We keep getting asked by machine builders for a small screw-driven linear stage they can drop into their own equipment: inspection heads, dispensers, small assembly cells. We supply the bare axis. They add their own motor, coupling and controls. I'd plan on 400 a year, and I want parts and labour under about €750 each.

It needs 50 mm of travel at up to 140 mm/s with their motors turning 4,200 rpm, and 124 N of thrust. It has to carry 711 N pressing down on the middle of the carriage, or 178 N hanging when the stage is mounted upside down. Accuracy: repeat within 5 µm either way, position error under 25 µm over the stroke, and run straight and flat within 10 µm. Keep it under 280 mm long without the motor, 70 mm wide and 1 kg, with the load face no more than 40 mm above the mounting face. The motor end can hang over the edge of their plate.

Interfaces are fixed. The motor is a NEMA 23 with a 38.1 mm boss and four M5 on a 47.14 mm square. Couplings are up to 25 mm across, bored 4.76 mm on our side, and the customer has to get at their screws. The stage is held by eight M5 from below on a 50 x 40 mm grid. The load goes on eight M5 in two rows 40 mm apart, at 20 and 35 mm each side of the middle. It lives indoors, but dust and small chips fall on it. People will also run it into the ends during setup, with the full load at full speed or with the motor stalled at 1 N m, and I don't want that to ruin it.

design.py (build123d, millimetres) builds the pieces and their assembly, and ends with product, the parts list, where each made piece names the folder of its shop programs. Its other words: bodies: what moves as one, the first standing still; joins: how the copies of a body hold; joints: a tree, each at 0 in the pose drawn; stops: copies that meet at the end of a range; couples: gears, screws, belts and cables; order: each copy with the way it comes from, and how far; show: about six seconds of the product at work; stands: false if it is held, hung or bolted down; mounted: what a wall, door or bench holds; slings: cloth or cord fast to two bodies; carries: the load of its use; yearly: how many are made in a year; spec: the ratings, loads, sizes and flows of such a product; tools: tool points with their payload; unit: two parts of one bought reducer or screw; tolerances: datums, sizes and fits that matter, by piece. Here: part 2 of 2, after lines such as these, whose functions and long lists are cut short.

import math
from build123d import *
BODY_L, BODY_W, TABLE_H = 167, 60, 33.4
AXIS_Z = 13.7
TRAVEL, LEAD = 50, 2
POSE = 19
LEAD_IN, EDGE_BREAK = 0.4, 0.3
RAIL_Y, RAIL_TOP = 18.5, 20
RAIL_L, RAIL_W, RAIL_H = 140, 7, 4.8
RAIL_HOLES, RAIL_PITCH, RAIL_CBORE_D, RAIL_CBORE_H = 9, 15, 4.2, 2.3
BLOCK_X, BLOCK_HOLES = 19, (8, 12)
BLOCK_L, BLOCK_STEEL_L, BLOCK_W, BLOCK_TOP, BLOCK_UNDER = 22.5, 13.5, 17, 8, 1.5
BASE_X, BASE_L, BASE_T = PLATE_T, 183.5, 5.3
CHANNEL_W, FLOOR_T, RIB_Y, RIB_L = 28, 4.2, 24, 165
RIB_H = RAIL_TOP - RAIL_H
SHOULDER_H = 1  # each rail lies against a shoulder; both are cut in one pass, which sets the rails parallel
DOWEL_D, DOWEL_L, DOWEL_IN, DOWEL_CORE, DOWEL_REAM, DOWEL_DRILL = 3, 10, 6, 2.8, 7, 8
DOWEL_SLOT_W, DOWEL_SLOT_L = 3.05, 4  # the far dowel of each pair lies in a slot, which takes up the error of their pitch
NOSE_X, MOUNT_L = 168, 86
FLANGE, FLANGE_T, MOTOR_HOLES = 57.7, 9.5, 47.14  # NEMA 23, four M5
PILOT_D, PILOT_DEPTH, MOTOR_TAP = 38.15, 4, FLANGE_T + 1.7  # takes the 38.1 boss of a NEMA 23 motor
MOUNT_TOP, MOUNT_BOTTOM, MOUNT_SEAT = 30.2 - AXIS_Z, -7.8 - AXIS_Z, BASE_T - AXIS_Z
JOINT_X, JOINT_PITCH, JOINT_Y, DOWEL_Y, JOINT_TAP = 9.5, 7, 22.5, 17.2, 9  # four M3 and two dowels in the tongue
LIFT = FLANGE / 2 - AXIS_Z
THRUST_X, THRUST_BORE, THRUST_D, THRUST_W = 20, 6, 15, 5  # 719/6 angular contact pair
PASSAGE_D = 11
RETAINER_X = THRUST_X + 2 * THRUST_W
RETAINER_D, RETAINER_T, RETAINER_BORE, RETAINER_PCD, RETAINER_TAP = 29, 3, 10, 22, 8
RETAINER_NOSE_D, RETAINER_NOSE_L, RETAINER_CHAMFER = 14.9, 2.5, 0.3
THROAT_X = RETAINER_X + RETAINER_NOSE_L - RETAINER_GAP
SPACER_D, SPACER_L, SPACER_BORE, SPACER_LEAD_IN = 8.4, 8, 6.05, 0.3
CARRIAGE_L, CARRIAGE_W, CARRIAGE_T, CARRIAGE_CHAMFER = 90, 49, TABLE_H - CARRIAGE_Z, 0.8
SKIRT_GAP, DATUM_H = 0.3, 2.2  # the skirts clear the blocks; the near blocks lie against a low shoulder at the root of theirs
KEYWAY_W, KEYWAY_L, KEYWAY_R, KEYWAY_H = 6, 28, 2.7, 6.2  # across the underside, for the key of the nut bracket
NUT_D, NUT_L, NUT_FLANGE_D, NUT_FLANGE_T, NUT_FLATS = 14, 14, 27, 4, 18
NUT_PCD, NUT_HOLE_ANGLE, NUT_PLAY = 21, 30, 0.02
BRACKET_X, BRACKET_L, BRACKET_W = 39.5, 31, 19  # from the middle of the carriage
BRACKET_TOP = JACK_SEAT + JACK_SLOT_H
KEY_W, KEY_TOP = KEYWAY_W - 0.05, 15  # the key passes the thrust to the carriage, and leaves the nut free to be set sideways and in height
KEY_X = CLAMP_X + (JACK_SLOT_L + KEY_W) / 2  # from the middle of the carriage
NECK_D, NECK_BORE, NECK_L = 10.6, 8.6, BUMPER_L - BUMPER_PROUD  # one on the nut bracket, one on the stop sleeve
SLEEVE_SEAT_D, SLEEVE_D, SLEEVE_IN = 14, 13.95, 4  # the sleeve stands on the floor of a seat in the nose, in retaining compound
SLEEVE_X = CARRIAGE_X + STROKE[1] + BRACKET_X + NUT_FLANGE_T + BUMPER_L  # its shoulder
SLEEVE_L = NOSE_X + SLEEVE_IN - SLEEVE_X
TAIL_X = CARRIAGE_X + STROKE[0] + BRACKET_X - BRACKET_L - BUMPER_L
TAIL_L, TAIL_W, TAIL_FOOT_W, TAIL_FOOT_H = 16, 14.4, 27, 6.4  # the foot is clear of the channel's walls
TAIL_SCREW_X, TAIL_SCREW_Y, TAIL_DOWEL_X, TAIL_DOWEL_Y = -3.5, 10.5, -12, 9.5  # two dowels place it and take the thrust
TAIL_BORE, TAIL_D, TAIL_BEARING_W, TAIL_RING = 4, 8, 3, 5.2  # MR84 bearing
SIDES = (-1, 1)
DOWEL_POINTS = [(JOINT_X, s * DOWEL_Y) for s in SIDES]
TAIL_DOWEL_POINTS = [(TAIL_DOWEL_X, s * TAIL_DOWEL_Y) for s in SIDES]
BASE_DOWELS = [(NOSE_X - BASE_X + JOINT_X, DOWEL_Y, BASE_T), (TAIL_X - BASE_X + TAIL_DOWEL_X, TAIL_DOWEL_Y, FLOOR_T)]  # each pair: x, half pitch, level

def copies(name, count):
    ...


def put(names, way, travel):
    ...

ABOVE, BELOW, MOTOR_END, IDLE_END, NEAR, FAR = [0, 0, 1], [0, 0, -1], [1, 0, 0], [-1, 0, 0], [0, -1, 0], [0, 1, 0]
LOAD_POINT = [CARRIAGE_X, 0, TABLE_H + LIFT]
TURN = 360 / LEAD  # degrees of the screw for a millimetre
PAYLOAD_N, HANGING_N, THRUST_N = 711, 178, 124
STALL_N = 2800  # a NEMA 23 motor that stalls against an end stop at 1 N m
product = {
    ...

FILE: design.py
    # Every screw goes in with medium thread lock, but the plugs with a weak one: they bear on nothing that would hold them, and must still come out. Each rail is pressed against its shoulder while it is screwed down, and a dial gauge on a
    # near block proves the far rail parallel within 0.005 before the drive goes on. The retainer screws take 0.5 N m, crosswise; the locknut
    # 2 N m, against a spanner on the flats of the screw. The carriage is pressed against the near blocks, which are tightened before the far
    # ones. The jack screws are set for even drag, and then the bracket screw takes 3 N m. The tail screws take 1 N m, as their thread in the
    # channel floor is short. The open thrust bearings are filled to a third with NLGI 2 lithium bearing grease before they go in; screw, nut
    # and blocks take the same grease before the bellows go on.
    "order": [
        {"put": ["Base-1"]},
        put(copies("Rail", 2), ABOVE, 20),
        put(copies("Rail screw", 2 * RAIL_HOLES), ABOVE, 20),
        put(["Guide block-2", "Guide block-4"], IDLE_END, 140),
        put(["Guide block-1", "Guide block-3"], IDLE_END, 100),
        {"group": "spindle", "steps": [
            {"put": ["Ball screw-1", "Ball nut-1"]},
            {"group": "bracket", "steps": [{"put": ["Nut bracket-1"]}, put(["Bumper-2"], IDLE_END, 15)]},
            put(["@bracket"], IDLE_END, 110),
            put(copies("Nut screw", 4), MOTOR_END, 20),
            put(["Tail bearing inner ring-1", "Tail bearing outer ring-1"], IDLE_END, 15),
            put(["Tail clip-1"], NEAR, 15),
        ]},
        {"group": "drive", "steps": [
            {"put": ["Motor mount-1"]},
            put(copies("Dowel", 2), BELOW, 25),
            put(["Stop sleeve-1"], IDLE_END, 15),
            put(["Bumper-1"], IDLE_END, 15),
            put(["Thrust bearing inner ring-1", "Thrust bearing outer ring-1"], MOTOR_END, 75),
            put(["Thrust bearing inner ring-2", "Thrust bearing outer ring-2"], MOTOR_END, 70),
            put(["Bearing retainer-1"], MOTOR_END, 65),
            put(copies("Retainer screw", 4), MOTOR_END, 65),
            put(["@spindle"], IDLE_END, 80),
            put(["Bearing spacer-1"], MOTOR_END, 65),
            put(["Locknut-1"], MOTOR_END, 55),
            put(["Lock screw-1", "Lock screw tip-1"], NEAR, 35),
            {"group": "tail", "steps": [{"put": ["Tail support-1"]}, put(copies("Tail dowel", 2), BELOW, 15)]},
            put(["@tail"], IDLE_END, 20),
        ]},
        put(["@drive"], ABOVE, 45),
        put(copies("Mount screw", 4), BELOW, 20),
        put(copies("Tail screw", 2), ABOVE, 30),
        put(["Jack plate-1"], ABOVE, 15),
        put(["Carriage-1"], ABOVE, 30),
        put(copies("Block screw", 16), ABOVE, 20),
        put(copies("Jack screw", 3), ABOVE, 15),
        put(["Bracket screw-1"], ABOVE, 20),
        put([*copies("Load plug", 4), "Magnet plug-1"], ABOVE, 20),
        put(["End plate-1"], IDLE_END, 15),
        put(copies("End plate screw", 2), IDLE_END, 15),
        put(copies("Bellows tape", 4), ABOVE, 20),  # one half of each comes on the bellows
        put(["Idle end bellows-1", "Motor end bellows-1"], ABOVE, 20),
        put(["Side cover-1"], NEAR, 15),
        put(copies("Cover screw", 6)[:3], NEAR, 15),
        put(["Side cover-2"], FAR, 15),
        put(copies("Cover screw", 6)[3:], FAR, 15),
        put(["Label-1"], ABOVE, 15),
    ],
    "show": [
        {"move": {"screw": (-TRAVEL / 2 - POSE) * TURN}, "seconds": 2.2},
        {"move": {"screw": -POSE * TURN}, "seconds": 1.4},
        {"move": {"screw": (TRAVEL / 2 - POSE) * TURN}, "seconds": 1.4},
        {"move": {"screw": 0}, "seconds": 1},
    ],
    "tools": [{"on": "Carriage-1", "at": LOAD_POINT, "payload_kg": round(PAYLOAD_N / 9.81, 1)}],
    "carries": [{"on": ["Carriage-1"], "newtons": PAYLOAD_N}],
    "tolerances": {
        "Base": {"general": "ISO 2768-mK", "datums": [[BASE_L / 2, 0, 0], [BASE_L / 2, -RAIL_Y - RAIL_W / 2, RIB_H + SHOULDER_H / 2], [0, 0, FLOOR_T / 2]],
                 "features": [*[{"at": [x, -y, z / 2], "size": "H7", "position": 0.025} for x, y, z in BASE_DOWELS],
                              *[{"at": [x + s * DOWEL_SLOT_W / 2, y, z / 2], "place": 0.02} for x, y, z in BASE_DOWELS for s in SIDES],
                              *[{"at": [BASE_L / 2, s * RAIL_Y, RIB_H], "place": 0.02, "ra": 1.6} for s in SIDES],
                              {"at": [BASE_L / 2, RAIL_Y + RAIL_W / 2, RIB_H + SHOULDER_H / 2], "place": 0.02, "ra": 1.6},
                              {"at": [BASE_L - 1, DOWEL_Y, BASE_T], "place": 0.02}, {"at": [TAIL_X - BASE_X, 0, FLOOR_T], "place": 0.02}]},
        "Motor mount": {"general": "ISO 2768-mK", "datums": [[JOINT_X, 0, MOUNT_SEAT], [RETAINER_X - THRUST_W, 0, THRUST_D / 2], [MOUNT_L, FLANGE / 2 - 3, 0]],
                        "features": [*[{"at": [x, y, MOUNT_SEAT + DOWEL_IN / 2], "size": "H6", "position": 0.025} for x, y in DOWEL_POINTS],
                                     {"at": [RETAINER_X - THRUST_W, 0, THRUST_D / 2], "size": "H7", "position": 0.025, "ra": 0.8},
                                     {"at": [MOUNT_L - PILOT_DEPTH / 2, 0, PILOT_D / 2], "size": "H8", "position": 0.025},
                                     {"at": [SLEEVE_IN / 2, 0, SLEEVE_SEAT_D / 2], "size": "H8", "position": 0.1},
                                     {"at": [SLEEVE_IN, 0, (SLEEVE_SEAT_D + PASSAGE_D) / 4], "place": 0.1},
                                     {"at": [THRUST_X, 0, (THRUST_D + PASSAGE_D) / 4], "place": 0.05},
                                     {"at": [THROAT_X, 0, RETAINER_PCD / 2], "place": 0.05}]},
        "Bearing retainer": {"general": "ISO 2768-mK", "datums": [[0, (RETAINER_NOSE_D + RETAINER_BORE) / 4, 0]],
                             "features": [{"at": [0, RETAINER_NOSE_D / 2, RETAINER_NOSE_L / 2], "size": "h9"}, {"at": [0, RETAINER_PCD / 2, RETAINER_NOSE_L], "place": 0.05}]},
        "Bearing spacer": {"general": "ISO 2768-fH", "features": [{"at": [0, SPACER_BORE / 2, SPACER_L / 2], "size": "H8"}]},
        "Stop sleeve": {"general": "ISO 2768-fH", "datums": [[0, SLEEVE_D / 2, -SLEEVE_L / 2]],
                        "features": [{"at": [0, SLEEVE_D / 2, -SLEEVE_L / 2], "size": "h8"}, {"at": [0, NECK_BORE / 2 + EDGE_BREAK, NECK_L], "place": 0.05}]},
        "Carriage": {"general": "ISO 2768-mK",
                     "datums": [[BLOCK_X, -RAIL_Y + 3, 0], [0, -RAIL_Y - BLOCK_W / 2, -DATUM_H / 2], [KEY_X - KEYWAY_W / 2, 0, CARRIAGE_T / 2]],
                     "features": [{"at": [0, 0, CARRIAGE_T], "place": 0.02, "ra": 0.8},
                                  {"at": [KEY_X + KEYWAY_W / 2, 0, CARRIAGE_T / 2], "place": 0.02},
                                  {"at": [0, RAIL_Y + BLOCK_W / 2 + SKIRT_GAP, -DATUM_H], "place": 0.1},
                                  *[{"at": [s * CARRIAGE_L / 2, 0, CARRIAGE_T / 2], "place": 0.1} for s in SIDES]]},
        "Nut bracket": {"general": "ISO 2768-fH",
                        "datums": [[KEY_X - BRACKET_X - KEY_W / 2, 0, (KEY_TOP + BRACKET_TOP) / 2], [-NUT_L / 2, 0, NUT_D / 2]],
                        "features": [{"at": [-NUT_L / 2, 0, NUT_D / 2], "size": "H7"},
                                     {"at": [KEY_X - BRACKET_X + KEY_W / 2, 0, (KEY_TOP + BRACKET_TOP) / 2], "place": 0.02},
                                     {"at": [0, NUT_PCD / 2, 0], "place": 0.05}, {"at": [-BRACKET_L - NECK_L, 0, NECK_BORE / 2 + EDGE_BREAK], "place": 0.1}]},
        "Tail support": {"general": "ISO 2768-fH", "datums": [[-TAIL_L / 2, 0, FLOOR_T - AXIS_Z], [0, TAIL_SCREW_Y, FLOOR_T + TAIL_FOOT_H / 2 - AXIS_Z],
                                                              [TAIL_DOWEL_X, -TAIL_DOWEL_Y, FLOOR_T + TAIL_FOOT_H / 2 - AXIS_Z]],
                         "features": [{"at": [-TAIL_L / 2, 0, TAIL_D / 2], "size": "H7", "position": 0.03},
                                      *[{"at": [x, y, FLOOR_T + TAIL_FOOT_H / 2 - AXIS_Z], "size": "H6", "position": 0.025} for x, y in TAIL_DOWEL_POINTS]]},
    },
    "stands": False,
    "mounted": ["Base-1"],
    "spec": {
        "size": [NOSE_X + MOUNT_L, BODY_W, FLANGE],
        "grams": 910,
        "rpm": 4200,
        "mates": [["Motor mount-1", "NEMA 23"]],
        "loads": [{"on": "Carriage-1", "newtons": THRUST_N, "way": MOTOR_END, "at": LOAD_POINT}, {"on": "Carriage-1", "newtons": HANGING_N, "way": ABOVE, "at": LOAD_POINT},
                  {"on": "Tail support-1", "newtons": STALL_N, "way": IDLE_END, "at": [TAIL_X, 0, AXIS_Z + LIFT]},
                  {"on": "Stop sleeve-1", "newtons": STALL_N, "way": MOTOR_END, "at": [SLEEVE_X - NECK_L, 0, AXIS_Z + LIFT]}],
        "work": [{"drive": "screw", "by": "motor", "out": "travel", "travel": TRAVEL, "newtons": THRUST_N}],  # by the user's motor
    },
}
